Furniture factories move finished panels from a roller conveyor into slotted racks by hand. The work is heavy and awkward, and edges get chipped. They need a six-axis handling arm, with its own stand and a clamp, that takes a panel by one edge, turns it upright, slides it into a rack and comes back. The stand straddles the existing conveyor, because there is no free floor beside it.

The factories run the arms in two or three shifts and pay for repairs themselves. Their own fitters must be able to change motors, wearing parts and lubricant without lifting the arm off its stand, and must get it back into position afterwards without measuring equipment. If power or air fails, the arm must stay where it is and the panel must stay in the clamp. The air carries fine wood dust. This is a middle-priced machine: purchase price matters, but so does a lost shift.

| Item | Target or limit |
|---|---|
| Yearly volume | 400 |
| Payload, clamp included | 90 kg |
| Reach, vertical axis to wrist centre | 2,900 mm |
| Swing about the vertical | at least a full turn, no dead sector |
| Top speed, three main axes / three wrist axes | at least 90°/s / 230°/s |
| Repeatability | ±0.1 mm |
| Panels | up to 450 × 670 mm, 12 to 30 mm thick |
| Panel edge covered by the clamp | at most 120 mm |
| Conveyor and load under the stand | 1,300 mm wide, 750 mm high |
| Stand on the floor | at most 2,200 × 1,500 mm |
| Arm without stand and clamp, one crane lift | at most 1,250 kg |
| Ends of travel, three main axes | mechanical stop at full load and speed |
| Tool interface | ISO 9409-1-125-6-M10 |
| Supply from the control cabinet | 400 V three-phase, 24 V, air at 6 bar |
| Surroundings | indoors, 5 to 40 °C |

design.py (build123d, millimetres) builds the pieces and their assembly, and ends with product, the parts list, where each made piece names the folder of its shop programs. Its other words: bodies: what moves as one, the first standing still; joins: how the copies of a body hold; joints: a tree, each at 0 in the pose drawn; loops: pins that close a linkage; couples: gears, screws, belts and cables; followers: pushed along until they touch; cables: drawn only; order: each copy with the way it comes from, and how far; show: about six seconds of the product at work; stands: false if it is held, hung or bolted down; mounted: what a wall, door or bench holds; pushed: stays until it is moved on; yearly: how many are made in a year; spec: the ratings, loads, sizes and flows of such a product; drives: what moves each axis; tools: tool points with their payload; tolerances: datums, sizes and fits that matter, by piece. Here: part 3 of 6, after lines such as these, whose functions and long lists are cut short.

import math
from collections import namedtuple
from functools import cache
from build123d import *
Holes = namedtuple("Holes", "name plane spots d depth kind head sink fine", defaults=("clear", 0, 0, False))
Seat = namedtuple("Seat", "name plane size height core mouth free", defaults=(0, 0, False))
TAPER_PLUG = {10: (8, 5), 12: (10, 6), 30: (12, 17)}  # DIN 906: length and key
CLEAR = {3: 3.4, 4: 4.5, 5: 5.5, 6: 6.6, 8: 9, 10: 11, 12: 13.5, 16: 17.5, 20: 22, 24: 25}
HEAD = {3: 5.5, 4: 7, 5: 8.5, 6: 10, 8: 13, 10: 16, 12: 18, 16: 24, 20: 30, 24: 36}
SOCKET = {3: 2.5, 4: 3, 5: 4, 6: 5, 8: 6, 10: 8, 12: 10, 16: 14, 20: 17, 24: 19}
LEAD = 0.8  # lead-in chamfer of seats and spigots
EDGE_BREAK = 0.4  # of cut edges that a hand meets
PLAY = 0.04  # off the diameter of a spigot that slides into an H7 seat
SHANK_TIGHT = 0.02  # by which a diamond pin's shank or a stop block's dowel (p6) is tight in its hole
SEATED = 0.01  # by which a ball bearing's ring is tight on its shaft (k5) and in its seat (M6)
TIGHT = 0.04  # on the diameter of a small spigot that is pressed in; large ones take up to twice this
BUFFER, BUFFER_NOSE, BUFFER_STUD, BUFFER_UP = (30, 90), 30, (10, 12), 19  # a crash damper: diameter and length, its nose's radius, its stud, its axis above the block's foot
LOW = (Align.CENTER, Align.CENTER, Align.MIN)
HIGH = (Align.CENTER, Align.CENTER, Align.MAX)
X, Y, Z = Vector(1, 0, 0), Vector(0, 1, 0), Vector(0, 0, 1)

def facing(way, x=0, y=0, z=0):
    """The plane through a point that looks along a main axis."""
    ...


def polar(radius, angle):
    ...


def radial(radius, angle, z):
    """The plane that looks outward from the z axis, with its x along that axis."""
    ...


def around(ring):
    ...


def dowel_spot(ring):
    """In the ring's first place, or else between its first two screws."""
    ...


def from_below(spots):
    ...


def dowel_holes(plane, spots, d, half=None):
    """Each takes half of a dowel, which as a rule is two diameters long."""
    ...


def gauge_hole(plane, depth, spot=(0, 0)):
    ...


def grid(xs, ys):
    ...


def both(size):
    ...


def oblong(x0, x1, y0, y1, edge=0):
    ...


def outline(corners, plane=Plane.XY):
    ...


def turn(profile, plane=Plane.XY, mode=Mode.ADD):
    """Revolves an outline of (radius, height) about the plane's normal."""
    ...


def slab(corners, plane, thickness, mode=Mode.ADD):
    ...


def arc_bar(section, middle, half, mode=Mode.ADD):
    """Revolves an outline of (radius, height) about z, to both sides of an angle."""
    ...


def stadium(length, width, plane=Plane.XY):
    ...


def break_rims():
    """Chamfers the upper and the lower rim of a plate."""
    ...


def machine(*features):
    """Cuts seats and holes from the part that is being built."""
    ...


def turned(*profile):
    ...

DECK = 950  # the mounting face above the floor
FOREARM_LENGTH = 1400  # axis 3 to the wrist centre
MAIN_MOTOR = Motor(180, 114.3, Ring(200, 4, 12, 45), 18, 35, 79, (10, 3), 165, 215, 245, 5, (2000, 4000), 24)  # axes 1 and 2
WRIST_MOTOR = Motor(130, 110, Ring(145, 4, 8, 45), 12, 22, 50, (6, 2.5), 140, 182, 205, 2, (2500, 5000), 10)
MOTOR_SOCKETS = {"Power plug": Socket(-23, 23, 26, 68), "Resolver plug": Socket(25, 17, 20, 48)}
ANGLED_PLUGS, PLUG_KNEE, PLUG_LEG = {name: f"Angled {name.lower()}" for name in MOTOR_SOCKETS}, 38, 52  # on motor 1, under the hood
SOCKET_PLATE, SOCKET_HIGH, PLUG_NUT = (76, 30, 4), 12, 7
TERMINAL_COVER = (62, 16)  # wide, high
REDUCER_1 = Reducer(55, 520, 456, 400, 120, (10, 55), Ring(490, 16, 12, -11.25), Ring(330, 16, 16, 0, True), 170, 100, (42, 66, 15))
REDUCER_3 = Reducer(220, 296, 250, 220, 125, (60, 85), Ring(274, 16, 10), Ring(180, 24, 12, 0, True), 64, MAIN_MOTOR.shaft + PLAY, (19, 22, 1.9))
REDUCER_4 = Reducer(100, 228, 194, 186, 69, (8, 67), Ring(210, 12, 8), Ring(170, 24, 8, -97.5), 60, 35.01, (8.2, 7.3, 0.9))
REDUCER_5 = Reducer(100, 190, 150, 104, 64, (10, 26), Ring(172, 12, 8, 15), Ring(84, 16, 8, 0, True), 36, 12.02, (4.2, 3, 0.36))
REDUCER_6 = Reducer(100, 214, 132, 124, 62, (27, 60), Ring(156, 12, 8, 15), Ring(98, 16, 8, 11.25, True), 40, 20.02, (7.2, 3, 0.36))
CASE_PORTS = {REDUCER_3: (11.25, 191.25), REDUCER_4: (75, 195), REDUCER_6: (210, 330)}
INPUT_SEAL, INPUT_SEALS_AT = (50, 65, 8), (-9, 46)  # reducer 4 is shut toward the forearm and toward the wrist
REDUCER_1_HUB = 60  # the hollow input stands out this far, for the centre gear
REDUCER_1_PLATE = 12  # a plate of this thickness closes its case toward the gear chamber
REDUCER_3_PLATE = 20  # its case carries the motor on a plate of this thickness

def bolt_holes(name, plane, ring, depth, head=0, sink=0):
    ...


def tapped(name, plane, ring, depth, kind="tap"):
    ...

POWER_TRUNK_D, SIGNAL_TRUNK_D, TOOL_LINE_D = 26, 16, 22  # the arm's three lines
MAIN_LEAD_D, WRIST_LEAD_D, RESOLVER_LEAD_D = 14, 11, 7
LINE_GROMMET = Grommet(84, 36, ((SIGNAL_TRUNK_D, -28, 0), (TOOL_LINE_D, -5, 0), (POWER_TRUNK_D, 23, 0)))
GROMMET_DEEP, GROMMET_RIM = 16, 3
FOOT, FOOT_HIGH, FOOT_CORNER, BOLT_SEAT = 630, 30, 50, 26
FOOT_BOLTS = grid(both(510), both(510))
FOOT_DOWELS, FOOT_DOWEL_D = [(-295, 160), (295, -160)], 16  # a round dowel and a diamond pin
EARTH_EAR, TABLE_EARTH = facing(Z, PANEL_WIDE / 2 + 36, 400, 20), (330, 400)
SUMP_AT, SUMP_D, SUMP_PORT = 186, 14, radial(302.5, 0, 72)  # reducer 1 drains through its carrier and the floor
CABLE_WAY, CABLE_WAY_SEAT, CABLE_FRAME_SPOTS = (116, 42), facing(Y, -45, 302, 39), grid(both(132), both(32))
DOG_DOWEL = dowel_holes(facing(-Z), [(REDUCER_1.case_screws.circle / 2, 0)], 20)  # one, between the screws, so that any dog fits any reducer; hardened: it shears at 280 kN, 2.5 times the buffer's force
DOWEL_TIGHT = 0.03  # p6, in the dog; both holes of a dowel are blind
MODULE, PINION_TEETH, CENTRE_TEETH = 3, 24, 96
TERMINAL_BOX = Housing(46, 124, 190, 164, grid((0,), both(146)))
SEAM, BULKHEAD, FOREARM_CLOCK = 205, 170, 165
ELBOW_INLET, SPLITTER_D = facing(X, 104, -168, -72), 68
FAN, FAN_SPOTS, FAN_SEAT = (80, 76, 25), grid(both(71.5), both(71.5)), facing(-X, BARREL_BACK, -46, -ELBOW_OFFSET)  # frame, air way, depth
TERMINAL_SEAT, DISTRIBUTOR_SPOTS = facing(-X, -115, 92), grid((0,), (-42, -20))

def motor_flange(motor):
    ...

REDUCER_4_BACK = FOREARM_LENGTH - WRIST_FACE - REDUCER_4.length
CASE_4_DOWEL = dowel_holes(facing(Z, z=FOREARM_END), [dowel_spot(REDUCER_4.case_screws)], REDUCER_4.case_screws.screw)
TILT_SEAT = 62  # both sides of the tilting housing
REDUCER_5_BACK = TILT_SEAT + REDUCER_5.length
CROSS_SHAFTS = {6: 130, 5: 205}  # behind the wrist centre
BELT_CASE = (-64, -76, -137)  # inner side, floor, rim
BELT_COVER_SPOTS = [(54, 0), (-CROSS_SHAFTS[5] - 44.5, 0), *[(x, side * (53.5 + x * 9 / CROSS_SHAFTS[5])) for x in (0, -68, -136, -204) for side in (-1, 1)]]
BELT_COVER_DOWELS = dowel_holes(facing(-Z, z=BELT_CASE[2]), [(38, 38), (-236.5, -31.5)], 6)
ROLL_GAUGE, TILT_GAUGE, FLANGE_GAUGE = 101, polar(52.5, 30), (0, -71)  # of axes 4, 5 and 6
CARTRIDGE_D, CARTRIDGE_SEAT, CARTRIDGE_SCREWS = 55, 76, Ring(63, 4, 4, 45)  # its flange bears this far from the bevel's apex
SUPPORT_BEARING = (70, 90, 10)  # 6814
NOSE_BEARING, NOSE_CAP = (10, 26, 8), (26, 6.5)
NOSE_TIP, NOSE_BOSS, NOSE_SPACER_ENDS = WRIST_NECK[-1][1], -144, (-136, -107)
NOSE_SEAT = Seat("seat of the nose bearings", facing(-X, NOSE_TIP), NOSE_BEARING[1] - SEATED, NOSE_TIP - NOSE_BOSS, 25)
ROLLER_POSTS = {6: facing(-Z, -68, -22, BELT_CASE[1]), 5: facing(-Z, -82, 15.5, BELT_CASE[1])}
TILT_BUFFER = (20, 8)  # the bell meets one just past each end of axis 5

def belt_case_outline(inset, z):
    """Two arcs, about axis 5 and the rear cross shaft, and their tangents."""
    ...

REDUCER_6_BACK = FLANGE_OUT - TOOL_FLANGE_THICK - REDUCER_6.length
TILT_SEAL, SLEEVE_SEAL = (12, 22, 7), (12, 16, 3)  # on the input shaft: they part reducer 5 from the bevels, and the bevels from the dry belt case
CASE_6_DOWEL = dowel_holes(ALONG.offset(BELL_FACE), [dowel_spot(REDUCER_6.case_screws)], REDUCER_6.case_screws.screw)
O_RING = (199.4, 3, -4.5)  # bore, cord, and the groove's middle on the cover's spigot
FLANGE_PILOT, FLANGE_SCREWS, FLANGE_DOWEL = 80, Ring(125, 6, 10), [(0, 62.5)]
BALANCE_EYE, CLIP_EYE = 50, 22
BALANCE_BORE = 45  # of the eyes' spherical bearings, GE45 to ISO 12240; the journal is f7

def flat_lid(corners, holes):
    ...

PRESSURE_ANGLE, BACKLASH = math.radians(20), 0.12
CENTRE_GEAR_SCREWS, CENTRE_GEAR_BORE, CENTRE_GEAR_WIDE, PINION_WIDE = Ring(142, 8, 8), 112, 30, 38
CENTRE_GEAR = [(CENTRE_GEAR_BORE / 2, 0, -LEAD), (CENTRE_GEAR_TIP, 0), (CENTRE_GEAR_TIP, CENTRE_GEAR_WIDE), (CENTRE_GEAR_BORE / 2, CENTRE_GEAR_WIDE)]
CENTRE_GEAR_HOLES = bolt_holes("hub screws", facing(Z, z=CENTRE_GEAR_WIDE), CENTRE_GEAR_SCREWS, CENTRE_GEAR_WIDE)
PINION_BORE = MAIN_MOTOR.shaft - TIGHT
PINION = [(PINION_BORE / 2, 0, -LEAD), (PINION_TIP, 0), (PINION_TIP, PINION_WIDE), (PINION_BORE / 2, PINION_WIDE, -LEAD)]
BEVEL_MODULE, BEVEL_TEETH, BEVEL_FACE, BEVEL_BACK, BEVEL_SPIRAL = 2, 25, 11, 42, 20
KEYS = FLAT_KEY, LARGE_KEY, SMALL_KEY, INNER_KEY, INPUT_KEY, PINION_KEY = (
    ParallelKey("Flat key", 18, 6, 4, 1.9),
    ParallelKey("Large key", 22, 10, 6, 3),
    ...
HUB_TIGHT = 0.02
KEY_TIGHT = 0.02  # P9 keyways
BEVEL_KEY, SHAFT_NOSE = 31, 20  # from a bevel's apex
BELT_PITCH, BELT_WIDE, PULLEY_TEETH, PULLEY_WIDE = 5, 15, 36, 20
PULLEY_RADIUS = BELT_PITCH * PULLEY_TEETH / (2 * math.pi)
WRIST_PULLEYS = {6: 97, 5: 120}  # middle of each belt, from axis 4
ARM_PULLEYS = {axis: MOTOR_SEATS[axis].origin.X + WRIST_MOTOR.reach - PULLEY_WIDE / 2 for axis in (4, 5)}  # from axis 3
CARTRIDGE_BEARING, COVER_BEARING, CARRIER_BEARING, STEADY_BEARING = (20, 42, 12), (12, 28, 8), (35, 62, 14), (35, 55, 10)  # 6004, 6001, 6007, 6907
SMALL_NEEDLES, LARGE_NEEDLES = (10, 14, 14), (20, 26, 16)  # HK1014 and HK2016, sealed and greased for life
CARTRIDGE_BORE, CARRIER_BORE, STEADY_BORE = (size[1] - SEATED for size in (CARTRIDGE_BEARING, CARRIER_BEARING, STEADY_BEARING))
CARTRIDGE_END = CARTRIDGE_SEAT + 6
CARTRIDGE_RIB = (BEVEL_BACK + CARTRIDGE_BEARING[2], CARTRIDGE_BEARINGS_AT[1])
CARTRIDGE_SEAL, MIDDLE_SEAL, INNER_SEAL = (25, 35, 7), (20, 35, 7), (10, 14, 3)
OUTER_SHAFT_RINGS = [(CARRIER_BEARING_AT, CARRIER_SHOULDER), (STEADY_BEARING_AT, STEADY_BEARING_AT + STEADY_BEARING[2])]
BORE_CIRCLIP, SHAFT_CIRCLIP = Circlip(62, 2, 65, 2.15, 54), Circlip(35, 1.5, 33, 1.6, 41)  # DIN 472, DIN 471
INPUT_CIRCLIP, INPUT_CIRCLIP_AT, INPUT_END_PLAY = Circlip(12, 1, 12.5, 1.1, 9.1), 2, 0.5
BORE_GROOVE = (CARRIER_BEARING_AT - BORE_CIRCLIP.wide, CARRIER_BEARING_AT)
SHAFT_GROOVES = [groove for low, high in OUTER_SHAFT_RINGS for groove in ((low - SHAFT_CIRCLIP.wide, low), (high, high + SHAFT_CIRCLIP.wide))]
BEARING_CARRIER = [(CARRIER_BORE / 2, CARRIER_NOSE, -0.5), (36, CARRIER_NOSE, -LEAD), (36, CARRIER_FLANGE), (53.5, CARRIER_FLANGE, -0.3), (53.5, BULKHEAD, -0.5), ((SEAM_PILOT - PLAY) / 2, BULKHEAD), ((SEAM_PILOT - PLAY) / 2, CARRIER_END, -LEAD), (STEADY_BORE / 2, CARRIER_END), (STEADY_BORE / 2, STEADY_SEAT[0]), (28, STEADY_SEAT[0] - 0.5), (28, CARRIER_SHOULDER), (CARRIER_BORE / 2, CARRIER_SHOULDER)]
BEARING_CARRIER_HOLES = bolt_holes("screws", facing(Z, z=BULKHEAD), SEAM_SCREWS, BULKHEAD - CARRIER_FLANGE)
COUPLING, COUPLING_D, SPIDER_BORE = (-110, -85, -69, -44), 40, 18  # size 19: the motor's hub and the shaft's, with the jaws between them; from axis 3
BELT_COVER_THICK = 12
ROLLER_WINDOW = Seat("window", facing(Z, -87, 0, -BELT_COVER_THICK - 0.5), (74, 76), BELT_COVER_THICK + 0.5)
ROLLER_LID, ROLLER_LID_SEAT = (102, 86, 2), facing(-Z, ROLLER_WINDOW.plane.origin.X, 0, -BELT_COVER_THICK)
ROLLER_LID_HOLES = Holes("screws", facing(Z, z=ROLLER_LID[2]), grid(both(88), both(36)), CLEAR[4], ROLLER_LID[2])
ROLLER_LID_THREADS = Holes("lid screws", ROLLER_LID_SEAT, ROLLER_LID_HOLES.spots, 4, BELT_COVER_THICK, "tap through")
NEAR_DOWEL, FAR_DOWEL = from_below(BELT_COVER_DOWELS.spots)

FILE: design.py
DOWEL_SLOT = (BELT_COVER_DOWELS.d + 2, BELT_COVER_DOWELS.d, Plane((*FAR_DOWEL, -BELT_COVER_DOWELS.depth), Vector(NEAR_DOWEL) - Vector(FAR_DOWEL), Z))
BELT_COVER_FEATURES = [
    Seat("bearing seat", facing(Z, z=-COVER_BEARING[2]), COVER_BEARING[1] - SEATED, COVER_BEARING[2], 0, COVER_BEARING[2]),
    Seat("relief for the inner ring", facing(Z, z=-COVER_BEARING[2] - 1), 23, 1),
    Holes("screws", Plane.XY, BELT_COVER_SPOTS, CLEAR[5], BELT_COVER_THICK),
    dowel_holes(Plane.XY, [NEAR_DOWEL], BELT_COVER_DOWELS.d),
    Holes("way of the gauge pin", Plane.XY, [TILT_GAUGE], 7, BELT_COVER_THICK),
    Holes("threads to force it off", Plane.XY, [polar(53.5, angle) for angle in both(130)], 5, BELT_COVER_THICK, "tap through"),
    Holes("clip stud", Plane.XY, [(-176, 34)], 8, BELT_COVER_THICK, "tap through"),
]

# A shaft's z runs from its bevel's apex (the outer shaft's from axis 3); its keys, each a size and a place, look along x; beyond "eased" it is 0.02 thinner.
Shaft = namedtuple("Shaft", "d bore start end keys eased", defaults=(None,))
IN_BEVEL = (FLAT_KEY, BEVEL_KEY)
INNER_SHAFT = Shaft(10 + SEATED, 0, -NOSE_SPACER_ENDS[1] - NOSE_BEARING[2] - CROSS_SHAFTS[6], FOREARM_LENGTH - CROSS_SHAFTS[6] - COUPLING[2] - 1, ((INNER_KEY, BEVEL_KEY),), BEVEL_BACK)
MIDDLE_SHAFT = Shaft(20 + SEATED, SMALL_NEEDLES[1], SHAFT_NOSE, FOREARM_LENGTH - CROSS_SHAFTS[5] - COUPLING[3] - 1, (IN_BEVEL, (FLAT_KEY, FOREARM_LENGTH - CROSS_SHAFTS[5] - ARM_PULLEYS[5] - 2)), CARTRIDGE_END)
OUTER_SHAFT = Shaft(35 + SEATED, LARGE_NEEDLES[1], ARM_PULLEYS[4] - 22, REDUCER_4_BACK + 46, ((LARGE_KEY, ARM_PULLEYS[4] + 2), (LARGE_KEY, REDUCER_4_BACK + 28)), OUTER_SHAFT_RINGS[1][1])
BEVEL_SLEEVE = Shaft(20 + SEATED, 13, SHAFT_NOSE - 6, WRIST_PULLEYS[6] + 11, (IN_BEVEL, (FLAT_KEY, WRIST_PULLEYS[6])))
SHORT_CROSS_SHAFT = BEVEL_SLEEVE._replace(bore=0, start=SHAFT_NOSE)
CROSS_SHAFT = Shaft(20 + SEATED, 0, SHAFT_NOSE, WRIST_PULLEYS[5] + 11, (IN_BEVEL, (FLAT_KEY, WRIST_PULLEYS[5])))
PINION_SHAFT = Shaft(20 + SEATED, 0, SHAFT_NOSE, REDUCER_6_BACK + 44, (IN_BEVEL, (PINION_KEY, REDUCER_6_BACK + 22)))
INPUT_SHAFT = Shaft(12 + SEATED, 0, INPUT_CIRCLIP_AT + INPUT_CIRCLIP.thick + INPUT_END_PLAY - REDUCER_5_BACK, COVER_BEARING[2] - BELT_CASE[2], ((INPUT_KEY, 24 - REDUCER_5_BACK), (SMALL_KEY, WRIST_PULLEYS[5])))
SHAFT_SEATS = {
    INNER_SHAFT: Holes("end screw", facing(-Z, z=INNER_SHAFT.start), [(0, 0)], 5, 11, "tap"),
    BEVEL_SLEEVE: Holes("seat of the seal", facing(-Z, z=BEVEL_SLEEVE.start), [(0, 0)], SLEEVE_SEAL[1], SLEEVE_SEAL[2] + 1, "ream"),
}
# Needle bearings carry each long shaft in the one round it; the tubes come honed, and the cups are pushed down them on a mandrel.
# With the carrier's two bearings the three shafts whirl at 7,800 rpm, and they run to 4,830.
LARGE_NEEDLES_AT, SMALL_NEEDLES_AT = (760, 345, OUTER_SHAFT.start + 1), (450, BEVEL_BACK, 850, MIDDLE_SHAFT.end - SMALL_NEEDLES[2] - 1)
# The end screw holds the nose bearings' inner rings, the sleeve between them and a shim against the inner bevel's toe; the shim is picked to set the mesh.
BEVEL_TOE, NOSE_WASHER = 19.4, (5.3, 15, 1.2)  # ISO 7093
MESH_SHIM = (10.1, 15, round(CROSS_SHAFTS[6] + BEVEL_TOE + NOSE_BOSS, 1))
THRUST_SLEEVE_LONG = NOSE_SPACER_ENDS[1] - NOSE_SPACER_ENDS[0]
THRUST_SLEEVE = [(5.1, 0), (7.5, 0, -0.5), (7.5, THRUST_SLEEVE_LONG, -0.5), (5.1, THRUST_SLEEVE_LONG)]
NOSE_SPACER = [(11, 0), (NOSE_SEAT.size / 2 + SEATED, 0, -0.5), (NOSE_SEAT.size / 2 + SEATED, THRUST_SLEEVE_LONG, -0.5), (11, THRUST_SLEEVE_LONG)]
BELT_TOOTH = ((-1.5, -0.55), (-0.7, -2.5), (0.7, -2.5), (1.5, -0.55))  # along and across the pitch line
BELT_BACK, BELT_TAKE_UP = 1.2, 10  # outside the pitch line; what a wrist belt's roller takes up

# Each wrist belt has its own roller on its own M8 screw, on opposite sides of the case, so that both keys reach both.
ROLLER_D, ROLLER_LONG, ROLLER_HUB_D, ROLLER_THROW = 36, 18, 26, 3
ROLLER_SPACERS = {axis: (8.2, 18, middle + BELT_CASE[1] - ROLLER_LONG / 2) for axis, middle in WRIST_PULLEYS.items()}
ROLLER_SCREW = Holes("screw", facing(Z, ROLLER_THROW, 0, ROLLER_LONG / 2), [(0, 0)], 8.2, ROLLER_LONG, "clear", 14, 5)
PINION_WASHER = (CLEAR[12], 44, 4)  # ISO 7094
SHAFT_END_HOLE = Holes("end screw", facing(Z, z=MAIN_MOTOR.reach), [(0, 0)], 12, 28, "tap")  # DIN 332-2


def tooth_gap(module, teeth, plane=Plane.XY):
    """The gap between two involute teeth, on the x axis."""
    pitch = module * teeth / 2
    base, root, tip = pitch * math.cos(PRESSURE_ANGLE), pitch - 1.25 * module, pitch + 1.15 * module
    start = max(base, root)

    def flank(radius):
        roll = math.acos(min(1, base / radius))
        return polar(radius, math.degrees((math.pi * module / 2 + BACKLASH) / (2 * pitch) + math.tan(roll) - roll - math.tan(PRESSURE_ANGLE) + PRESSURE_ANGLE))

    upper = [flank(start + (tip - start) * k / 5) for k in range(6)]
    lower = [(x, -y) for x, y in upper]
    x, y = flank(root)
    with BuildSketch(plane) as gap:
        with BuildLine():
            Spline(*upper)
            Line(upper[-1], lower[-1])
            Spline(*lower)
            Polyline(lower[0], *([(x, -y), (x, y)] if root < base else []), upper[0])
        make_face()
    return gap.sketch


def spur_teeth(teeth, wide):
    """Cuts spur teeth, one of them on the x axis."""
    gap = extrude(tooth_gap(MODULE, teeth), wide, dir=Z, mode=Mode.PRIVATE)
    with PolarLocations(0, teeth, 180 / teeth):
        add(gap, mode=Mode.SUBTRACT)


def keyed_bore(d, low, high, key):
    """key: its size, or its width and how far it stands out of the shaft."""
    wide, proud = (key.wide, key.high - key.sunk) if key in KEYS else key
    turn(oblong(0, d / 2, low, high), mode=Mode.SUBTRACT)
    slab(oblong(0, d / 2 + proud + 0.3, *both(wide)), facing(Z, z=low), high - low, Mode.SUBTRACT)


def make_centre_gear():
    with BuildPart() as gear:
        turn(CENTRE_GEAR)
        spur_teeth(CENTRE_TEETH, CENTRE_GEAR_WIDE)
        machine(CENTRE_GEAR_HOLES)
    return gear.part


def make_pinion():
    with BuildPart() as pinion:
        turn(PINION)
        spur_teeth(PINION_TEETH, PINION_WIDE)
        keyed_bore(PINION_BORE, 0, PINION_WIDE, MAIN_MOTOR.key)
    return pinion.part


@cache
def make_bevel_gear(shaft, hand):
    """A ground spiral mitre gear, for 12 m/s in a bath of fluid grease: its apex at the origin, the heel of a gap and the keyway on the x axis."""
    # The last 2 mm behind the hub are a washer, ground to set the mesh, and drawn as one with the gear
    pitch = BEVEL_MODULE * BEVEL_TEETH / 2
    toe = 1 - BEVEL_FACE / (pitch * math.sqrt(2))
    tip = BEVEL_MODULE / math.sqrt(2)
    heel = tooth_gap(BEVEL_MODULE, BEVEL_TEETH * math.sqrt(2), Plane((0, 0, 2 * pitch), (1, 0, -1), (1, 0, 1))).face()
    with BuildPart() as gear:
        turn([(0, BEVEL_TOE), (2 * toe * pitch - BEVEL_TOE, BEVEL_TOE), (toe * (pitch + tip), toe * (pitch - tip)), (pitch + tip, pitch - tip), (19, 2 * pitch - 19), (19, BEVEL_BACK - 2), (13, BEVEL_BACK - 2), (13, BEVEL_BACK), (0, BEVEL_BACK)], Plane.XY.rotated((0, 0, 180)))
        twist = hand * math.degrees(math.sqrt(2) * math.tan(math.radians(BEVEL_SPIRAL)))
        gap = loft([Rot(0, 0, twist * math.log(size)) * heel.scale(size, about=(0, 0, 0)) for size in (toe - 0.03, (toe + 1) / 2, 1.03)], mode=Mode.PRIVATE)
        with PolarLocations(0, BEVEL_TEETH):
            add(gap, mode=Mode.SUBTRACT)
        keyed_bore(shaft.d - HUB_TIGHT, 0, BEVEL_BACK, shaft.keys[0][0])
    return gear.part


def shaft_profile(shaft, collar=False):
    """A short shaft has a collar between its cartridge's bearings, on which the seal runs."""
    r, (low, high) = shaft.d / 2, CARTRIDGE_RIB
    far, mouth = r - SEATED if shaft.eased else r, -0.5 if shaft.eased and shaft.bore else 0
    middle = [(r, low), (CARTRIDGE_SEAL[0] / 2, low, -LEAD), (CARTRIDGE_SEAL[0] / 2, high), (r, high)] if collar else [(r, shaft.eased), (far, shaft.eased + 1)] if shaft.eased else []
    return [(shaft.bore / 2, shaft.start, mouth), (r, shaft.start, -0.5), *middle, (far, shaft.end, -0.5), (shaft.bore / 2, shaft.end, mouth)]


def make_shaft(shaft, collar=False):
    with BuildPart() as piece:
        turn(shaft_profile(shaft, collar), Plane.XY.rotated((0, 0, 180)))
        for key, z in shaft.keys:
            extrude(stadium(key.long, key.wide - KEY_TIGHT, radial(shaft.d / 2 - key.sunk, 0, z)), key.high, mode=Mode.SUBTRACT)
        if shaft in SHAFT_SEATS:
            machine(SHAFT_SEATS[shaft])
        if shaft is OUTER_SHAFT:
            for groove in SHAFT_GROOVES:
                turn(oblong(SHAFT_CIRCLIP.groove / 2, shaft.d, *groove), mode=Mode.SUBTRACT)
    return piece.part


def make_inner_shaft():
    return make_shaft(INNER_SHAFT)


def make_middle_shaft():
    return make_shaft(MIDDLE_SHAFT)


def make_outer_shaft():
    return make_shaft(OUTER_SHAFT)


def make_input_shaft():
    return make_shaft(INPUT_SHAFT)


def make_short_cross_shaft():
    return make_shaft(SHORT_CROSS_SHAFT, collar=True)


def make_nose_spacer():
    return turned(*NOSE_SPACER)


def make_thrust_sleeve():
    return turned(*THRUST_SLEEVE)


def make_bevel_sleeve():
    return make_shaft(BEVEL_SLEEVE, collar=True)


def make_cross_shaft():
    return make_shaft(CROSS_SHAFT, collar=True)


def make_pinion_shaft():
    return make_shaft(PINION_SHAFT, collar=True)


def cartridge_profile(seat):
    bore, body, flange, (low, high) = CARTRIDGE_BORE / 2, (CARTRIDGE_D - PLAY) / 2, (SUPPORT_BEARING[0] + SEATED) / 2, CARTRIDGE_RIB
    collar = 0.3 - BELT_CASE[1]
    rim = [(flange, collar), (flange + 2, collar), (flange + 2, CARTRIDGE_END, -0.3)] if seat == TILT_SEAT else [(flange, CARTRIDGE_END, -0.3)]
    return [(bore, BEVEL_BACK, -0.5), (body, BEVEL_BACK, -LEAD), (body, seat), (flange, seat, -0.3), *rim, (bore, CARTRIDGE_END, -0.5), (bore, high), (CARTRIDGE_SEAL[1] / 2, high, -0.5), (CARTRIDGE_SEAL[1] / 2, low), (bore, low)]


def cartridge_holes(seat):
    return bolt_holes("screws", facing(Z, z=CARTRIDGE_END), CARTRIDGE_SCREWS, CARTRIDGE_END - seat)


@cache
def make_cartridge(seat=CARTRIDGE_SEAT):
    with BuildPart() as cartridge:
        turn(cartridge_profile(seat))
        machine(cartridge_holes(seat))
    return cartridge.part


def make_trunnion():
    return make_cartridge(TILT_SEAT)


def make_bearing_carrier():
    with BuildPart() as carrier:
        turn(BEARING_CARRIER)
        turn(oblong(0, BORE_CIRCLIP.groove / 2, *BORE_GROOVE), mode=Mode.SUBTRACT)
        machine(BEARING_CARRIER_HOLES)
    return carrier.part


def make_belt_cover():
    with BuildPart() as cover:
        extrude(belt_case_outline(0, 0), BELT_COVER_THICK, dir=-Z)
        break_rims()
        extrude(stadium(*DOWEL_SLOT), BELT_COVER_DOWELS.depth, mode=Mode.SUBTRACT)
        machine(*BELT_COVER_FEATURES, ROLLER_WINDOW, ROLLER_LID_THREADS)
    return cover.part


def make_roller_lid():
    return flat_lid(oblong(*both(ROLLER_LID[0]), *both(ROLLER_LID[1]), 16), ROLLER_LID_HOLES)


@cache
def make_key(size):
    with BuildPart() as key:
        with BuildSketch():
            SlotOverall(size.long, size.wide)
        extrude(amount=size.high)
    return key.part


@cache
def make_pulley(d, key, flanged=True, bush=True):
    """5M profile, about its middle plane, for a shaft of this diameter."""
    tip = PULLEY_RADIUS - 0.6
    with BuildPart() as pulley:
        with BuildSketch():
            Circle(tip)
            with PolarLocations(tip, PULLEY_TEETH):
                Polygon((0.3, 1.9), (-2.2, 1.1), (-2.2, -1.1), (0.3, -1.9), align=None, mode=Mode.SUBTRACT)
        extrude(amount=PULLEY_WIDE / 2, both=True)
        if flanged:
            with Locations(*[(0, 0, z) for z in both(PULLEY_WIDE - 1.5)]):
                Cylinder(30.5, 1.5)
        keyed_bore(d - HUB_TIGHT, *both(PULLEY_WIDE), key)
        if bush:  # a slit taper bush, which two screws in the face draw tight; drawn as one with the pulley
            slab(oblong(-19, 0, *both(1.5)), facing(Z, z=-PULLEY_WIDE / 2), PULLEY_WIDE, Mode.SUBTRACT)
            with BuildSketch(facing(Z, z=PULLEY_WIDE / 2)), PolarLocations(19, 2, 90):
                RegularPolygon(1.5, 6, major_radius=False)
            extrude(amount=-4, mode=Mode.SUBTRACT)
    return pulley.part


def belt_length(apart):
    return 2 * apart + BELT_PITCH * PULLEY_TEETH


def make_belt(apart):
    """Round two equal pulleys, the second at x = apart."""
    half = belt_length(apart) / 2

    def point(along, out):
        side, along = divmod(along % (2 * half), half)
        x, y = polar(PULLEY_RADIUS + out, 90 - math.degrees(max(along - apart, 0) / PULLEY_RADIUS))
        x += min(along, apart)
        return (apart - x, -y) if side else (x, y)

    with BuildPart() as belt:
        with BuildSketch():
            with Locations((apart / 2, 0)):
                SlotCenterToCenter(apart, 2 * (PULLEY_RADIUS + BELT_BACK))
            Polygon(*[point(k * BELT_PITCH + along, out) for k in range(belt_length(apart) // BELT_PITCH) for along, out in BELT_TOOTH][::-1], align=None, mode=Mode.SUBTRACT)
        extrude(amount=BELT_WIDE / 2, both=True)
    return belt.part


def bent_run(axis, y):
    """The pitch line round two pulleys and under a roller whose centre stands y beside them, as arcs: centre, radius, and the angles from and to."""
    apart = CROSS_SHAFTS[axis]
    post = (apart + ROLLER_POSTS[axis].origin.X, abs(ROLLER_POSTS[axis].origin.Y))
    x, r = post[0] - math.sqrt(ROLLER_THROW**2 - (y - post[1]) ** 2), ROLLER_D / 2 + BELT_BACK
    first, second = (math.degrees(math.asin((PULLEY_RADIUS + r) / math.hypot(along, y)) - math.atan2(y, along)) for along in (x, apart - x))
    return [(Vector(0, 0), PULLEY_RADIUS, 270, 90 - first), (Vector(x, y), -r, 90 - first, 90 + second), (Vector(apart, 0), PULLEY_RADIUS, 90 + second, -90)]


def belt_spans(arcs):
    """Each arc's length, and that of the straight after it."""
    return [(abs(r * math.radians(end - start)), (following + polar(next_r, end) - centre - polar(r, end)).length) for (centre, r, start, end), (following, next_r, _, _) in zip(arcs, arcs[1:] + arcs[:1])]


@cache
def tight_run(axis):
    """The roller's eccentric is turned until the belt is taut."""
    runs = [bent_run(axis, k * ROLLER_THROW / 200 + abs(ROLLER_POSTS[axis].origin.Y)) for k in range(-199, 200)]
    return min(runs, key=lambda arcs: abs(sum(map(sum, belt_spans(arcs))) - belt_length(CROSS_SHAFTS[axis]) - BELT_TAKE_UP))


def make_wrist_belt(axis):
    arcs, apart = tight_run(axis), CROSS_SHAFTS[axis]
    spans = belt_spans(arcs)

    def point(along, out):
        along %= sum(map(sum, spans))
        for (centre, r, start, end), (arc, straight) in zip(arcs, spans):
            if along <= arc + straight:
                return centre + polar(r + out, start + (end - start) * min(along / arc, 1)) + polar(max(along - arc, 0), end - 90)
            along -= arc + straight

    back = [[centre + polar(r + BELT_BACK, angle) for angle in (start, (start + end) / 2, end)] for centre, r, start, end in arcs]
    with BuildPart() as belt:
        with BuildSketch():
            with BuildLine():
                for bend, following in zip(back, back[1:] + back[:1]):
                    ThreePointArc(*bend)
                    Line(bend[-1], following[0])
            make_face()
        extrude(amount=BELT_WIDE / 2, both=True)
        teeth = [point(k * BELT_PITCH + along, out) for k in range((belt_length(apart) + BELT_TAKE_UP) // BELT_PITCH) for along, out in BELT_TOOTH]
        slab([(corner.X, corner.Y) for corner in teeth[::-1]], facing(Z, z=-BELT_WIDE), 2 * BELT_WIDE, Mode.SUBTRACT)
    return belt.part


@cache
def make_roller_hub():
    """About the belt's middle plane; its screw hole lies off its centre, along x."""
    with BuildPart() as hub:
        turn(oblong(0, ROLLER_HUB_D / 2, *both(ROLLER_LONG)))
        turn(oblong(0, ROLLER_HUB_D / 2 + 1.5, -4, 4))
        machine(ROLLER_SCREW)
        with BuildSketch(facing(Z, -8.5, 0, ROLLER_LONG / 2)):
            RegularPolygon(2, 6, major_radius=False)
        extrude(amount=-5, mode=Mode.SUBTRACT)  # for the key that turns it
    return hub.part


def make_roller():
    bore, half = (ROLLER_HUB_D + PLAY) / 2, ROLLER_LONG / 2 - 0.5
    return turned((bore, -half), (ROLLER_D / 2, -half, -0.5), (ROLLER_D / 2, half, -0.5), (bore, half), (bore, 4.05), (bore + 1.5, 4.05), (bore + 1.5, -4.05), (bore, -4.05))


def coupling_hub(low, high, jaws, first, half):
    turn(oblong(0, COUPLING_D / 2, low, high, -0.5))
    for k in range(3):
        arc_bar(oblong(13, COUPLING_D / 2 - 0.5, *jaws), first + 120 * k, half)


def make_coupling():  # its jaws and the spider are drawn as one
    """Its clamping ring is drawn tight by screws in its face."""
    with BuildPart() as coupling:
        coupling_hub(*COUPLING[2:], (COUPLING[1] + 2, COUPLING[2]), 0, 44.9)
        turn(oblong(SPIDER_BORE / 2, 13, COUPLING[1] + 2, COUPLING[2] - 2))
        turn(oblong(0, (INNER_SHAFT.d - HUB_TIGHT) / 2 - SEATED, *COUPLING[2:]), mode=Mode.SUBTRACT)
    return coupling.part


def make_coupling_hub():  # the motor plugs in with it, and floats as the forearm warms
    with BuildPart() as hub:
        coupling_hub(*COUPLING[:2], (COUPLING[1], COUPLING[2] - 2), 60, 15)
        keyed_bore(WRIST_MOTOR.shaft - HUB_TIGHT, *COUPLING[:2], WRIST_MOTOR.key)
    return hub.part


def make_circlip(size):
    with BuildPart() as clip:
        arc_bar(oblong(*sorted((size.groove / 2, size.rim / 2)), 0, size.thick), 0, 168)
    return clip.part


def make_inner_ring(bore, outside, wide):
    return turned(*oblong(bore / 2, bore / 2 + 0.16 * (outside - bore), 0, wide, -0.3))


def make_outer_ring(bore, outside, wide):
    """With its balls and seals, which stand a little back from the faces."""
    seals, ring = bore / 2 + 0.16 * (outside - bore) + PLAY, outside / 2 - 0.12 * (outside - bore)
    return turned((seals, 0.4), (ring, 0.4), (ring, 0), (outside / 2, 0, -0.3), (outside / 2, wide, -0.3), (ring, wide), (ring, wide - 0.4), (seals, wide - 0.4))


def make_needle_bearing(bore, outside, wide):
    """A drawn cup is oversize until its seat sizes it."""
    return turned(*oblong((bore + PLAY) / 2, (outside + TIGHT) / 2, 0, wide, -0.3))


# ---------------------------------------------------------------- motors, reducers and other bought units


def motor_block(motor, front, back):
    """A length of the motor's square body, its corners scooped for the screws."""
    with BuildSketch(facing(Z, z=-back)) as section:
        Rectangle(motor.frame, motor.frame)
        Circle(motor.screws.circle / 2 + 3, mode=Mode.INTERSECT)
        with Locations(*around(motor.screws)):
            Circle(HEAD[motor.screws.screw] / 2 + 2, mode=Mode.SUBTRACT)
    extrude(section.sketch, back - front)


def motor_holes(motor):
    return bolt_holes("screws", facing(-Z, z=-motor.flange), motor.screws, motor.flange)


def motor_socket(motor, plug):
    """Its face, which looks out of the brake."""
    return facing(-Y, motor.aside + MOTOR_SOCKETS[plug].place, -motor.frame / 2 - SOCKET_HIGH, -(motor.stator + motor.brake) / 2)


@cache
def make_motor_plug(name, angled=False):
    _, thread, body, length = MOTOR_SOCKETS[name]
    r = body / 2
    end = PLUG_KNEE + r + 2 if angled else length
    with BuildPart() as piece:
        turn([(0, 0), (thread / 2, 0), (thread / 2, -PLUG_NUT), (r + 1, -PLUG_NUT, -0.5), (r + 1, 18, -0.5), (r, 18), (r, end, -1), (0, end)])
        if angled:
            turn([(0, 0), (r - 1, 0), (r - 1, PLUG_LEG, -1), (0, PLUG_LEG)], facing(-Y, z=PLUG_KNEE))
    return piece.part


@cache
def make_motor_stator(motor):
    with BuildPart() as stator:
        extrude(motor_flange(motor), -motor.flange)
        motor_block(motor, motor.flange, motor.stator)
        turn([(0, 0), ((motor.pilot - PLAY) / 2, 0), ((motor.pilot - PLAY) / 2, 4, -0.5), (0, 4)])
        turn([(0, 4), ((motor.shaft + PLAY) / 2, 4), ((motor.shaft + PLAY) / 2, -30), (0.3 * motor.frame, -30), (0.3 * motor.frame, -motor.stator), (0, -motor.stator)], mode=Mode.SUBTRACT)
        machine(motor_holes(motor))
    return stator.part


@cache
def make_motor_rotor(motor):
    with BuildPart() as rotor:
        turn([(0, 8 - motor.length), (motor.shaft / 2, 8 - motor.length), (motor.shaft / 2, motor.reach, -LEAD), (0, motor.reach)], Plane.XY.rotated((0, 0, 180)))
        turn(oblong(0, 0.3 * motor.frame - 1, 0.2 - motor.stator, -30.2))  # magnets
        turn(oblong(0, 0.32 * motor.frame, 4 - motor.brake, 10 - motor.brake))  # brake disc
        with BuildSketch(radial(0, 0, motor.reach - 2 - motor.reach / 4)):
            SlotOverall(motor.reach / 2, motor.key[0])
        extrude(amount=motor.shaft / 2 + motor.key[1])
        if motor is MAIN_MOTOR:
            machine(SHAFT_END_HOLE)
    return rotor.part


@cache
def make_motor_brake(motor):
    with BuildPart() as brake:
        motor_block(motor, motor.stator, motor.brake)
        turn([(0, -motor.stator), ((motor.shaft + PLAY) / 2, -motor.stator), ((motor.shaft + PLAY) / 2, 10.3 - motor.brake), (0.34 * motor.frame, 10.3 - motor.brake), (0.34 * motor.frame, -motor.brake), (0, -motor.brake)], mode=Mode.SUBTRACT)
        slab(oblong(*both(SOCKET_PLATE[0]), *both(SOCKET_PLATE[1]), 5), facing(-Y, motor.aside, -motor.frame / 2, -(motor.stator + motor.brake) / 2), SOCKET_PLATE[2])
        for name, socket in MOTOR_SOCKETS.items():
            turn(oblong(0, socket.thread / 2, -SOCKET_HIGH, 0), motor_socket(motor, name))
    return brake.part


def make_motor_resolver(motor):
    rim = 0.42 * motor.frame
    return turned((0, -motor.length), (rim - 3, -motor.length, 8), (rim, -motor.brake), (motor.shaft / 2 + 0.5, -motor.brake), (motor.shaft / 2 + 0.5, 5 - motor.length), (0, 5 - motor.length))


@cache
def make_terminal_cover():
    wide, high = TERMINAL_COVER
    with BuildPart() as cover:
        slab(oblong(*both(wide), 46, WRIST_MOTOR.brake, 6), facing(Y, y=WRIST_MOTOR.frame / 2), high)
        fillet(cover.faces().sort_by(Axis.Y)[-1].edges(), 5)
    return cover.part


def case_holes(reducer):
    """Screws enter from the output's side, but for reducer 5."""
    low, high = reducer.flange
    sunk = {REDUCER_4: (14, 15), REDUCER_6: (14, 11)}.get(reducer, ())
    return bolt_holes("case screws", facing(-Z, z=low) if reducer is REDUCER_5 else facing(Z, z=high), reducer.case_screws, high - low, *sunk)


def output_holes(reducer):
    if reducer is REDUCER_5:
        return bolt_holes("output screws", facing(-Z), reducer.output_screws, reducer.length, 14, 37)
    return tapped("output screws", facing(Z, z=reducer.length), reducer.output_screws, 1.75 * reducer.output_screws.screw)


def case_ports(reducer):
    z = min(reducer.length - 20, reducer.flange[1] - 12)
    return [Holes("fill and drain", radial(reducer.outside / 2 - 0.5, angle, z), [(0, 0)], 10, 10, "tap", fine=True) for angle in CASE_PORTS.get(reducer, ())]


CASE_PINS = {
    REDUCER_1: [dowel_holes(facing(Z, z=REDUCER_1.flange[1]), DOG_DOWEL.spots, DOG_DOWEL.d + DOWEL_TIGHT)],
    REDUCER_4: [dowel_holes(facing(-Z, z=REDUCER_4.flange[0]), from_below(CASE_4_DOWEL.spots), CASE_4_DOWEL.d), gauge_hole(facing(Z, z=REDUCER_4.flange[1]), 9, polar(ROLL_GAUGE, -FOREARM_CLOCK))],
    REDUCER_6: [dowel_holes(facing(-Z, z=REDUCER_6.flange[0]), from_below(CASE_6_DOWEL.spots), CASE_6_DOWEL.d), gauge_hole(facing(Z, z=REDUCER_6.flange[1]), 9, FLANGE_GAUGE)],
}
REDUCER_3_MOTOR_HOLES = tapped("motor screws", facing(-Z, z=-REDUCER_3_PLATE), MAIN_MOTOR.screws, REDUCER_3_PLATE - 1, "tap through")
REDUCER_1_GEAR_HOLES = tapped("gear screws", facing(-Z, z=-REDUCER_1_HUB), CENTRE_GEAR_SCREWS, 16)
REDUCER_1_GREASE_WAY = Holes("grease way", facing(Z, z=REDUCER_1.length), [(SUMP_AT, 0)], SUMP_D, REDUCER_1.length + REDUCER_1_PLATE)  # from the gear chamber to the sump


def main_bearings_at(reducer):
    return 4, reducer.length - 32


def make_reducer_case(reducer):
    body, rim, race, seal = (reducer.body - PLAY) / 2, reducer.outside / 2, reducer.body / 2 - 14, reducer.output / 2 + 3
    (low, high), (first, second) = reducer.flange, main_bearings_at(reducer)
    end = max(high, reducer.length - 8)
    nose = [(body, high), (body, end, -LEAD)] if end > high else []
    with BuildPart() as case:
        turn([(race, 0), (body, 0, -LEAD), (body, low), (rim, low, -1.5), (rim, high, -1.5), *nose, (seal, end), (seal, reducer.length - 19), (race, reducer.length - 19), (race, second), (race - 5, second), (race - 5, first + 10), (race, first + 10)])
        if reducer is REDUCER_1:
            turn(oblong((reducer.hub + PLAY) / 2, body - 6, -REDUCER_1_PLATE, 0))
            machine(REDUCER_1_GREASE_WAY)
        if reducer is REDUCER_3:
            turn([(22, 0), (22, -10), (MAIN_MOTOR.pilot / 2, -10), (MAIN_MOTOR.pilot / 2, -REDUCER_3_PLATE), (body - 3, -REDUCER_3_PLATE), (body - 3, 0)])
            machine(REDUCER_3_MOTOR_HOLES)
        if reducer is REDUCER_4:
            turn(oblong(INPUT_SEAL[1] / 2, race + 2, INPUT_SEALS_AT[0] - 1, 0))
        machine(case_holes(reducer), *CASE_PINS.get(reducer, []), *case_ports(reducer))
        machine(*[Holes("grease way", port.plane, port.spots, 5, rim - race + 5) for port in case_ports(reducer)])
    return case.part


def make_reducer_bearing(reducer):
    return turned(*oblong(reducer.body / 2 - 24 + PLAY, reducer.body / 2 - 14, 0, 10, -0.5))


def make_reducer_seal(reducer):
    return turned(*oblong(reducer.output / 2 - 0.5, reducer.output / 2 + 3, reducer.length - 16, reducer.length - 9))


def make_reducer_carrier(reducer):
    race, hub, length = reducer.body / 2 - 24, (reducer.hub + PLAY) / 2, reducer.length
    first, second = main_bearings_at(reducer)
    way = {REDUCER_1: 47, REDUCER_4: SUPPORT_BEARING[0] / 2 + PLAY, REDUCER_5: 7}.get(reducer, 0)
    with BuildPart() as carrier:
        turn([(hub, 1), (race + 3, 1), (race + 3, first), (race, first), (race, second + 10), (race + 3, second + 10), (race + 3, length - 20), ((reducer.output - PLAY) / 2, length - 20), ((reducer.output - PLAY) / 2, length, -0.5), (way, length), (way, length - 14), (hub, length - 14), (hub, 30.1), (hub + 4, 30.1), (hub + 4, 15.9), (hub, 15.9)])
        if reducer is REDUCER_1:
            machine(REDUCER_1_GREASE_WAY)
        if reducer is REDUCER_4:
            turn(oblong(0, INPUT_SEAL[1] / 2, INPUT_SEALS_AT[1], length), mode=Mode.SUBTRACT)
        machine(output_holes(reducer), dowel_holes(facing(Z, z=length), [dowel_spot(reducer.output_screws)], reducer.output_screws.screw))
    return carrier.part


def make_reducer_input(reducer):
    with BuildPart() as hub:
        turn(oblong(0, reducer.hub / 2, 1, reducer.length - 15))
        turn(oblong(0, reducer.hub / 2 + 3, 16, 30))
        if reducer is REDUCER_4:
            turn(oblong(0, INPUT_SEAL[0] / 2, INPUT_SEALS_AT[0] - 1, 1))
            turn(oblong(INPUT_SEAL[0] / 2, reducer.hub, INPUT_SEALS_AT[1] - 1, reducer.length), mode=Mode.SUBTRACT)
        if reducer is REDUCER_5:
            turn(oblong(0, INPUT_CIRCLIP.groove / 2, INPUT_CIRCLIP_AT, INPUT_CIRCLIP_AT + INPUT_CIRCLIP.wide), mode=Mode.SUBTRACT)
        if reducer is REDUCER_1:
            turn(oblong(0, reducer.hub / 2, -REDUCER_1_HUB, 1))
            turn(oblong(0, (CENTRE_GEAR_BORE - PLAY) / 2, -REDUCER_1_HUB - 5, 0))
            Cylinder(reducer.bore / 2, 2 * reducer.length, mode=Mode.SUBTRACT)
            machine(REDUCER_1_GEAR_HOLES)
        else:
            keyed_bore(reducer.bore, -reducer.length, reducer.length, {REDUCER_4: LARGE_KEY, REDUCER_5: INPUT_KEY, REDUCER_6: PINION_KEY}.get(reducer, MAIN_MOTOR.key))
    return hub.part


def balance_eye():
    """It holds a sealed, PTFE-lined spherical bearing."""
    turn(oblong(0, 44, 3.5, BALANCE_EYE - 2.5))
    turn(oblong(0, 34, 2.5, BALANCE_EYE - 1.5))  # its seals and rings are drawn as one with the eye
    turn(oblong(0, 27, 0.5, BALANCE_EYE + 0.5))
    turn(oblong(0, BALANCE_BORE / 2, 0, BALANCE_EYE + 1), mode=Mode.SUBTRACT)


def make_balancer_barrel():
    middle = (BALANCE_EYE + 1) / 2
    with BuildPart() as barrel:
        turn([(0, 30), (24, 30), (24, 62), (45, 62, 10), (45, 370, 4), (32, 374), (32, 400, -2), (18 + PLAY, 400), (18 + PLAY, 85), (0, 85)], facing(X, z=middle))
        turn([(0, 60), (45, 60, 40), (45, 330, 40), (0, 330)], facing(X, 0, -96, middle))  # gas accumulator
        slab(oblong(130, 190, -80, -30), facing(Z, z=middle - 22), 44)
        balance_eye()
    return barrel.part


def make_balancer_rod():
    with BuildPart() as rod:
        turn(oblong(0, 18, 30, 610), facing(-X, z=(BALANCE_EYE + 1) / 2))
        balance_eye()
    return rod.part


DISTRIBUTOR = (22, 54, 166)
DISTRIBUTOR_SOCKETS = {name: facing(Y, 0, TERMINAL_BOX.width / 2 + 2, 29 + 25 * k) for k, name in enumerate(("fan", "trunk", 3, 4, 5, 6))}
DISTRIBUTOR_HOLES = Holes("screws", facing(Z, z=4), DISTRIBUTOR_SPOTS, CLEAR[6], 4)


def make_distributor():
    with BuildPart() as distributor:
        slab(oblong(*both(DISTRIBUTOR[0]), *both(98), 6), Plane.XY, DISTRIBUTOR_HOLES.depth)
        with Locations((0, 17)):
            Box(*DISTRIBUTOR, align=LOW)
        for socket in DISTRIBUTOR_SOCKETS.values():
            turn(oblong(0, 10, -40, 0), socket)
        machine(DISTRIBUTOR_HOLES)
    return distributor.part


@cache
def make_buffer():  # a steel tube that folds up under its domed cap; drawn solid
    r, length = BUFFER[0] / 2, BUFFER[1]
    with BuildPart() as buffer:
        with BuildSketch(Plane.XZ):
            add(outline([(0, 0), (r, 0, -0.5), (r, length - 12, -1), (r - 2, length - 12), (r - 2, length + 1), (0, length + 1)]))
            SlotOverall(2 * length, 2 * BUFFER_NOSE, rotation=90, mode=Mode.INTERSECT)
        revolve(axis=Axis.Z)
        Cylinder(BUFFER_STUD[0] / 2, BUFFER_STUD[1], align=HIGH)
    return buffer.part

def make_tilt_buffer():
    d, high = TILT_BUFFER
    return turned((0, 0), (d / 2, 0), (d / 2, high, 1), (0, high))


def make_shaft_seal(bore, outside, wide):
    lip, rim, wall = bore / 2 - 0.3, outside / 2 + 0.15, (outside - bore) / 8
    return turned((lip, 0), (rim, 0), (rim, wide), (rim - wall, wide), (rim - wall, wide / 4), (lip + wall + 0.3, wide / 4), (lip + wall + 0.3, 0.75 * wide), (lip, 0.75 * wide))


def make_nose_cap():
    rim, wide = NOSE_CAP[0] / 2 + 0.15, NOSE_CAP[1]
    return turned((0, 0), (rim, 0), (rim, -wide, -0.5), (rim - 2, -wide), (rim - 2, -2), (0, -2))


FAN_HOLES = Holes("screws", facing(Z, z=FAN[2] + 2), FAN_SPOTS, CLEAR[4], FAN[2] + 2)


def make_fan():  # with its finger guard; drawn as one
    side, way, deep = FAN
    with BuildPart() as fan:
        slab(oblong(*both(side), *both(side), 4), Plane.XY, FAN_HOLES.depth)
        turn(oblong(16, way / 2, 0, FAN_HOLES.depth), mode=Mode.SUBTRACT)
        with Locations(*[Rot(0, 0, 360 * k / 7) * Pos(25, 0, deep / 2) * Rot(45, 0, 0) for k in range(7)]):
            Box(22, 18, 1.5)
        for radius in (21, 27, 33):
            turn(oblong(radius - 0.8, radius + 0.8, deep, FAN_HOLES.depth))
        with Locations((0, 0, deep)), PolarLocations(0, 2, 45, 180):
            Box(side, 1.6, 2, align=LOW)
        machine(FAN_HOLES)
    return fan.part


def make_o_ring():
    bore, cord, _ = O_RING
    with BuildPart() as ring:
        Torus((bore + cord) / 2, cord / 2)
    return ring.part


def cable_bores(bores, plane=Plane.XY):
    for d, x, y in bores:
        turn(oblong(0, d / 2, -40, 40), Plane(plane.location * Pos(x, y)), Mode.SUBTRACT)


@cache
def make_grommet(grommet):
    length, width, bores = grommet
    with BuildPart() as piece:
        extrude(stadium(length + 1, width + 1), -GROMMET_DEEP)
        extrude(stadium(length + 8, width + 8), GROMMET_RIM)
        cable_bores(bores)
        if not bores:
            extrude(stadium(length - 8, width - 8), GROMMET_DEEP, both=True, mode=Mode.SUBTRACT)
        fillet(piece.faces().sort_by(Axis.Z)[-1].outer_wire().edges(), 2)
    return piece.part


# The power trunk is moulded into the splitter, where its cores part into the leads of motors 3 to 6; the signal trunk passes through
SPLITTER_ENDS, SPLITTER_WAY = (-14, 18), (SIGNAL_TRUNK_D, 21, -4)
CABLE_FRAME = (147, 48, 17)
CABLE_FRAME_HOLES = Holes("screws", facing(Z, z=CABLE_FRAME[2]), CABLE_FRAME_SPOTS, CLEAR[5], CABLE_FRAME[2])
# The seven cables through axis 1: diameter, place in the cable frame, place in the bundle
RISING = {
    "resolver 2": (RESOLVER_LEAD_D, (-51, 6), (-26, 6)),
    "power 2": (MAIN_LEAD_D, (-43, -11), (-14, 13)),
    "power trunk": (POWER_TRUNK_D, (-22, 3), (-13, -8)),
    "signal trunk": (SIGNAL_TRUNK_D, (2, -9), (2, 8)),
    "tool line": (TOOL_LINE_D, (23, 5), (12, -10)),
    "power 1": (MAIN_LEAD_D, (44, -8), (18, 8)),
    "resolver 1": (RESOLVER_LEAD_D, (51, 9), (27, -2)),
}


def make_splitter():
    r, (inner, outer) = SPLITTER_D / 2, SPLITTER_ENDS
    with BuildPart() as splitter:
        turn([(0, inner), (r + 0.75, inner, -2), (r + 0.75, 0), (r + 8, 0), (r + 8, 9, 3), (r + 2, 11), (r + 1, outer, 2), (0, outer)])
        cable_bores([SPLITTER_WAY])
    return splitter.part


def make_cable_frame():
    with BuildPart() as frame:
        slab(oblong(*both(CABLE_FRAME[0]), *both(CABLE_FRAME[1]), 4), Plane.XY, CABLE_FRAME[2])
        cable_bores([(d, *spot) for d, spot, _ in RISING.values()])
        machine(CABLE_FRAME_HOLES)
    return frame.part


def clip_foot():
    turn([(0, -9), (4, -9), (4, 0), (8, 0), (8, 7.5), (0, 7.5)])


@cache
def make_hose_clip():
    with BuildPart() as clip:
        clip_foot()
        turn(oblong(TOOL_LINE_D / 2 + 1, TOOL_LINE_D / 2 + 5, -7, 7, 1), facing(X, z=CLIP_EYE))
    return clip.part


def make_harness_clip():
    with BuildPart() as clip:
        clip_foot()
        extrude(stadium(LINE_GROMMET.length, POWER_TRUNK_D + 8, facing(-X, z=CLIP_EYE)), 10, both=True)
        cable_bores(LINE_GROMMET.bores, facing(-X, z=CLIP_EYE))
    return clip.part


def make_line_protector():
    return turned(*oblong(TOOL_LINE_D / 2, TOOL_LINE_D / 2 + 7, -14, 14, 3))


@cache
def make_screw(d, length, head=None, high=None):
    """ISO 4762, or with a low wide head a screw plug."""
    head, high = head or HEAD[d], high or d
    with BuildPart() as screw:
        turn([(0, -length), (d / 2, -length, -0.1 * d), (d / 2, 0), (head / 2, 0), (head / 2, high, -0.1 * high), (0, high)])
        with BuildSketch(facing(Z, z=high)):
            RegularPolygon(SOCKET[d] / 2 if high == d else d / 4, 6, major_radius=False)
        extrude(amount=-0.55 * min(d, 2 * high), mode=Mode.SUBTRACT)
    return screw.part


@cache
def make_taper_plug(d):
    length, key = TAPER_PLUG[d]
    with BuildPart() as piece:
        turn([(0, -length), (d / 2, -length, -0.6), (d / 2, 0), (0, 0)])
        with BuildSketch():
            RegularPolygon(key / 2, 6, major_radius=False)
        extrude(amount=-length / 2, mode=Mode.SUBTRACT)
    return piece.part


def make_dowel(d, length):
    return turned((0, 0), (d / 2, 0, -1), (d / 2, length, -1), (0, length))


def make_diamond_pin(d, play=PLAY):
    """Its shank is pressed in to just under the joint; its head bears on two narrow lands, and is free along x."""
    shank, head, step = (d + SHANK_TIGHT) / 2, (d - play) / 2, d - 1
    with BuildPart() as pin:
        turn([(0, 0), (shank, 0, -1), (shank, step), (head, step), (head, 2 * d, -1), (0, 2 * d)])
        with BuildSketch(facing(Z, z=step)):
            Circle(d)
            Polygon((0.36 * d, 0), (0, 0.75 * d), (-0.36 * d, 0), (0, -0.75 * d), align=None, mode=Mode.SUBTRACT)
        extrude(amount=2 * d - step, mode=Mode.SUBTRACT)
    return pin.part


# ---------------------------------------------------------------- pedestal

TABLE, TABLE_AT = (1900, 1240, 25), 50  # its middle lies behind axis 1
# The base stands on a bare seat that is milled flat once the frame is welded
TABLE_SKIM = 2
TABLE_SEAT = Seat("seat of the base", facing(Z, 0, 80 - TABLE_AT, TABLE[2] - TABLE_SKIM), (FOOT + 10, FOOT + 170), TABLE_SKIM)
TABLE_HIGH = DECK + TABLE_SKIM
LEG, LEG_WALL, LEGS_APART = 120, 6, (1730, 1090)
APRON, APRON_WALL = (120, 80), 5
BEARERS_AT = (-LEGS_APART[0] / 2, -170, 170, LEGS_APART[0] / 2)  # the inner two
BACK_RAIL = (1840, 60, 40, 3)
SOLE = (250, 250, 20)
LEG_SPOTS = [(x, y + TABLE_AT) for x, y in grid(both(LEGS_APART[0]), both(LEGS_APART[1]))]
LEG_LONG = TABLE_HIGH - TABLE[2] - SOLE[2]
SIDE_SHEET = (LEGS_APART[1] - LEG, LEG_LONG - APRON[1] - 15, 3)
SOLE_HOLES = Holes("anchors", facing(Z, z=SOLE[2]), [(-92, -92), (92, 92)], CLEAR[20], SOLE[2])
TABLE_HOLES = [
    Holes("foot bolts", facing(Z, 0, -TABLE_AT, TABLE[2] - TABLE_SKIM), FOOT_BOLTS, 24, TABLE[2] - TABLE_SKIM, "tap through"),
    Holes("dowel holes", facing(Z, 0, -TABLE_AT, TABLE[2] - TABLE_SKIM), FOOT_DOWELS, FOOT_DOWEL_D, TABLE[2], "ream"),
    Holes("strap screw", facing(Z, 0, -TABLE_AT, TABLE[2]), [TABLE_EARTH], 8, TABLE[2], "tap through"),
]


def box_tube(wide, high, wall, length):
    with BuildPart() as tube:
        with BuildSketch():
            RectangleRounded(wide, high, 2 * wall)
            RectangleRounded(wide - 2 * wall, high - 2 * wall, wall, mode=Mode.SUBTRACT)
        extrude(amount=length / 2, both=True)
    return tube.part


def make_table_top():
    with BuildPart() as top:
        slab(oblong(*both(TABLE[0]), *both(TABLE[1]), 12), Plane.XY, TABLE[2])
        machine(TABLE_SEAT)
        break_rims()
        machine(*TABLE_HOLES)
    return top.part


def make_leg():
    return box_tube(LEG, LEG, LEG_WALL, LEG_LONG)


def make_apron():
    return box_tube(*APRON, APRON_WALL, LEGS_APART[0] - LEG)


def make_bearer():
    return box_tube(*APRON, APRON_WALL, LEGS_APART[1] - LEG)


def make_back_rail():
    return box_tube(*BACK_RAIL[1:], BACK_RAIL[0])


def make_side_sheet():
    with BuildPart() as sheet:
        slab(oblong(*both(SIDE_SHEET[0]), -SIDE_SHEET[1], 0, -10), Plane.XY, SIDE_SHEET[2])
        chamfer(edges().filter_by(Axis.X).group_by(Axis.Y)[0], EDGE_BREAK)  # the lower edge; the other three lie against the legs and a bearer
    return sheet.part


def make_sole_plate():
    with BuildPart() as sole:
        slab(oblong(*both(SOLE[0]), *both(SOLE[1]), 10), Plane.XY, SOLE[2])
        machine(SOLE_HOLES)
    return sole.part


@cache
def make_anchor():
    """What stands above the floor."""
    with BuildPart() as anchor:
        turn([(0, 0), (10, 0), (10, SOLE[2]), (18.5, SOLE[2]), (18.5, SOLE[2] + 3), (10, SOLE[2] + 3), (10, SOLE[2] + 28, -1.5), (0, SOLE[2] + 28)])
        with BuildSketch(facing(Z, z=SOLE[2] + 3)):
            RegularPolygon(15, 6, major_radius=False)
        extrude(amount=17)
    return anchor.part


# ---------------------------------------------------------------- edge clamp: x out of the tool flange, y along the beam, z up

ADAPTER_THICK, ADAPTER_PILOT = 35, 6
ADAPTER = [(-85, -85, 60), (85, -85, 60), (85, 155, 12), (-85, 155, 12)]
BEAM_LONG, BEAM_THICK, BEAM_TOP, BEAM_NOTCH = 970, 40, 205, 180
BEAM_FACE = ADAPTER_THICK + BEAM_THICK
BEAM = [(-BEAM_LONG / 2, -10, 4), (BEAM_LONG / 2, -10, 4), (BEAM_LONG / 2, BEAM_TOP, 4), (235, BEAM_TOP, 4), (235, BEAM_NOTCH, 11), (-235, BEAM_NOTCH, 11), (-235, BEAM_TOP, 4), (-BEAM_LONG / 2, BEAM_TOP, 4)]
BEAM_SPOTS = grid(both(124), (98, 136))
GUIDES_AT = both(530)  # rails and cylinders
FINGERS_AT = [130 * (k - 1.5) for k in range(4)]
BAR_WALL, BAR_EDGE = 12.7, 175
LOWER_TOP, LOWER_BAR = 85, (BAR_EDGE - BEAM_FACE, 50, BEAM_LONG)
FINGER, FINGER_ROOT = (222, 36, 15), 125
PAD = (100, 32, 4)
WORKPIECE, OVERLAP = (450, 670, 18), 105
UPPER_TOP = LOWER_TOP + FINGER[2] + 2 * PAD[2] + WORKPIECE[2]
RAIL, RAIL_MIDDLE, CARRIAGE_HIGH = (112, 20, 17.5), 149, 30  # size 20 profile rail
UPPER_BAR = (BAR_EDGE - BEAM_FACE - CARRIAGE_HIGH, 60, 900)
CYLINDER_AT, CYLINDER, CYLINDER_SPOTS = 140, (47, 69), grid(both(32.5), both(32.5))  # ISO 21287, 32 x 25
JAW_STROKE, ROD_OUT = 17, 15  # 8 mm of the stroke are left when the pads bite, for thinner panels
CYLINDER_PORTS = (-8, 8 - CYLINDER[1])
SPACER_LONG = UPPER_TOP - LOWER_TOP - ROD_OUT
ROD_SPACER = [(4.25, 0), (10, 0, -0.5), (10, SPACER_LONG, -0.5), (4.25, SPACER_LONG)]
PUSHER, PUSHER_BLOCK, PUSHERS_AT = (180, 44, 6), (126, 44, 25), (426, 462)  # upper, lower
TOOL_DISTRIBUTOR_AT, VALVE_AT = (148, -330), -110
# The panel sensor stands between the middle fingers and looks at the panel's edge, 4 above the lower pads; a switch on the valve reports the clamping pressure
SENSOR_AT, SENSOR_HEAD, SENSOR_EYE = BAR_EDGE + 3, (20, 12, 27.5), FINGER[2] + PAD[2] + 4

FINGER_SPOTS = [(14, 0), (38, 0)]
FINGER_HOLES = [Holes("screws", facing(Z, z=FINGER[2]), FINGER_SPOTS, CLEAR[8], FINGER[2], "clear", 14, 8.5), Holes("tip hole", facing(Z, z=FINGER[2]), [(FINGER[0] - 20, 0)], 9, FINGER[2])]
PUSHER_HOLES = [Holes("screws", facing(Z, z=PUSHER[2]), FINGER_SPOTS, CLEAR[8], PUSHER[2]), Holes("block screws", facing(Z, z=PUSHER[2]), [(80, 0), (154, 0)], 6, PUSHER[2], "tap through")]
PUSHER_BLOCK_HOLES = Holes("screws", facing(-Z, z=-PUSHER_BLOCK[2]), PUSHER_HOLES[1].spots, CLEAR[6], PUSHER_BLOCK[2], "clear", 11, 11)
RAIL_HOLES = Holes("screws", facing(Z, z=RAIL[2]), grid((0,), both(60)), 6, RAIL[2], "clear", 9.5, 8.5)
CARRIAGE_HOLES = Holes("screws", facing(Z, z=CARRIAGE_HIGH), grid(both(32), both(36)), 5, 6, "tap")
CYLINDER_HOLES = Holes("screws", Plane.XY, CYLINDER_SPOTS, 6, 12, "tap")
ROD_HOLE = Holes("screw", facing(Z, z=ROD_OUT), [(0, 0)], 8, 14, "tap")
TOOL_DISTRIBUTOR_HOLES = Holes("screws", facing(Z, z=6), grid((0,), both(66)), CLEAR[5], 6)
SENSOR_HOLES = Holes("screws", facing(Z, z=4), grid((-22, -10), (0,)), CLEAR[4], 4)
VALVE_HOLES = Holes("screws", facing(Z, z=22), grid((0,), both(60)), CLEAR[4], 22)
VALVE_PORT = Holes("pressure switch", VALVE_HOLES.plane, [(0, -44)], 5, 6, "tap")
ADAPTER_HOLES = [
    bolt_holes("flange screws", facing(Z, z=ADAPTER_THICK), FLANGE_SCREWS, ADAPTER_THICK, 18, 15),
    Holes("beam screws", facing(Z, z=ADAPTER_THICK), BEAM_SPOTS, 12, 24, "tap"),
    Holes("dowel hole", facing(-Z), from_below(FLANGE_DOWEL), 10, 12, "ream"),
    Holes("way of the gauge pin", facing(Z, z=ADAPTER_THICK), [FLANGE_GAUGE], 8, ADAPTER_THICK),
]
LOWER_BAR_SPOTS = grid((-462, -265, -60, 60, 265, 462), (LOWER_TOP - 33,))
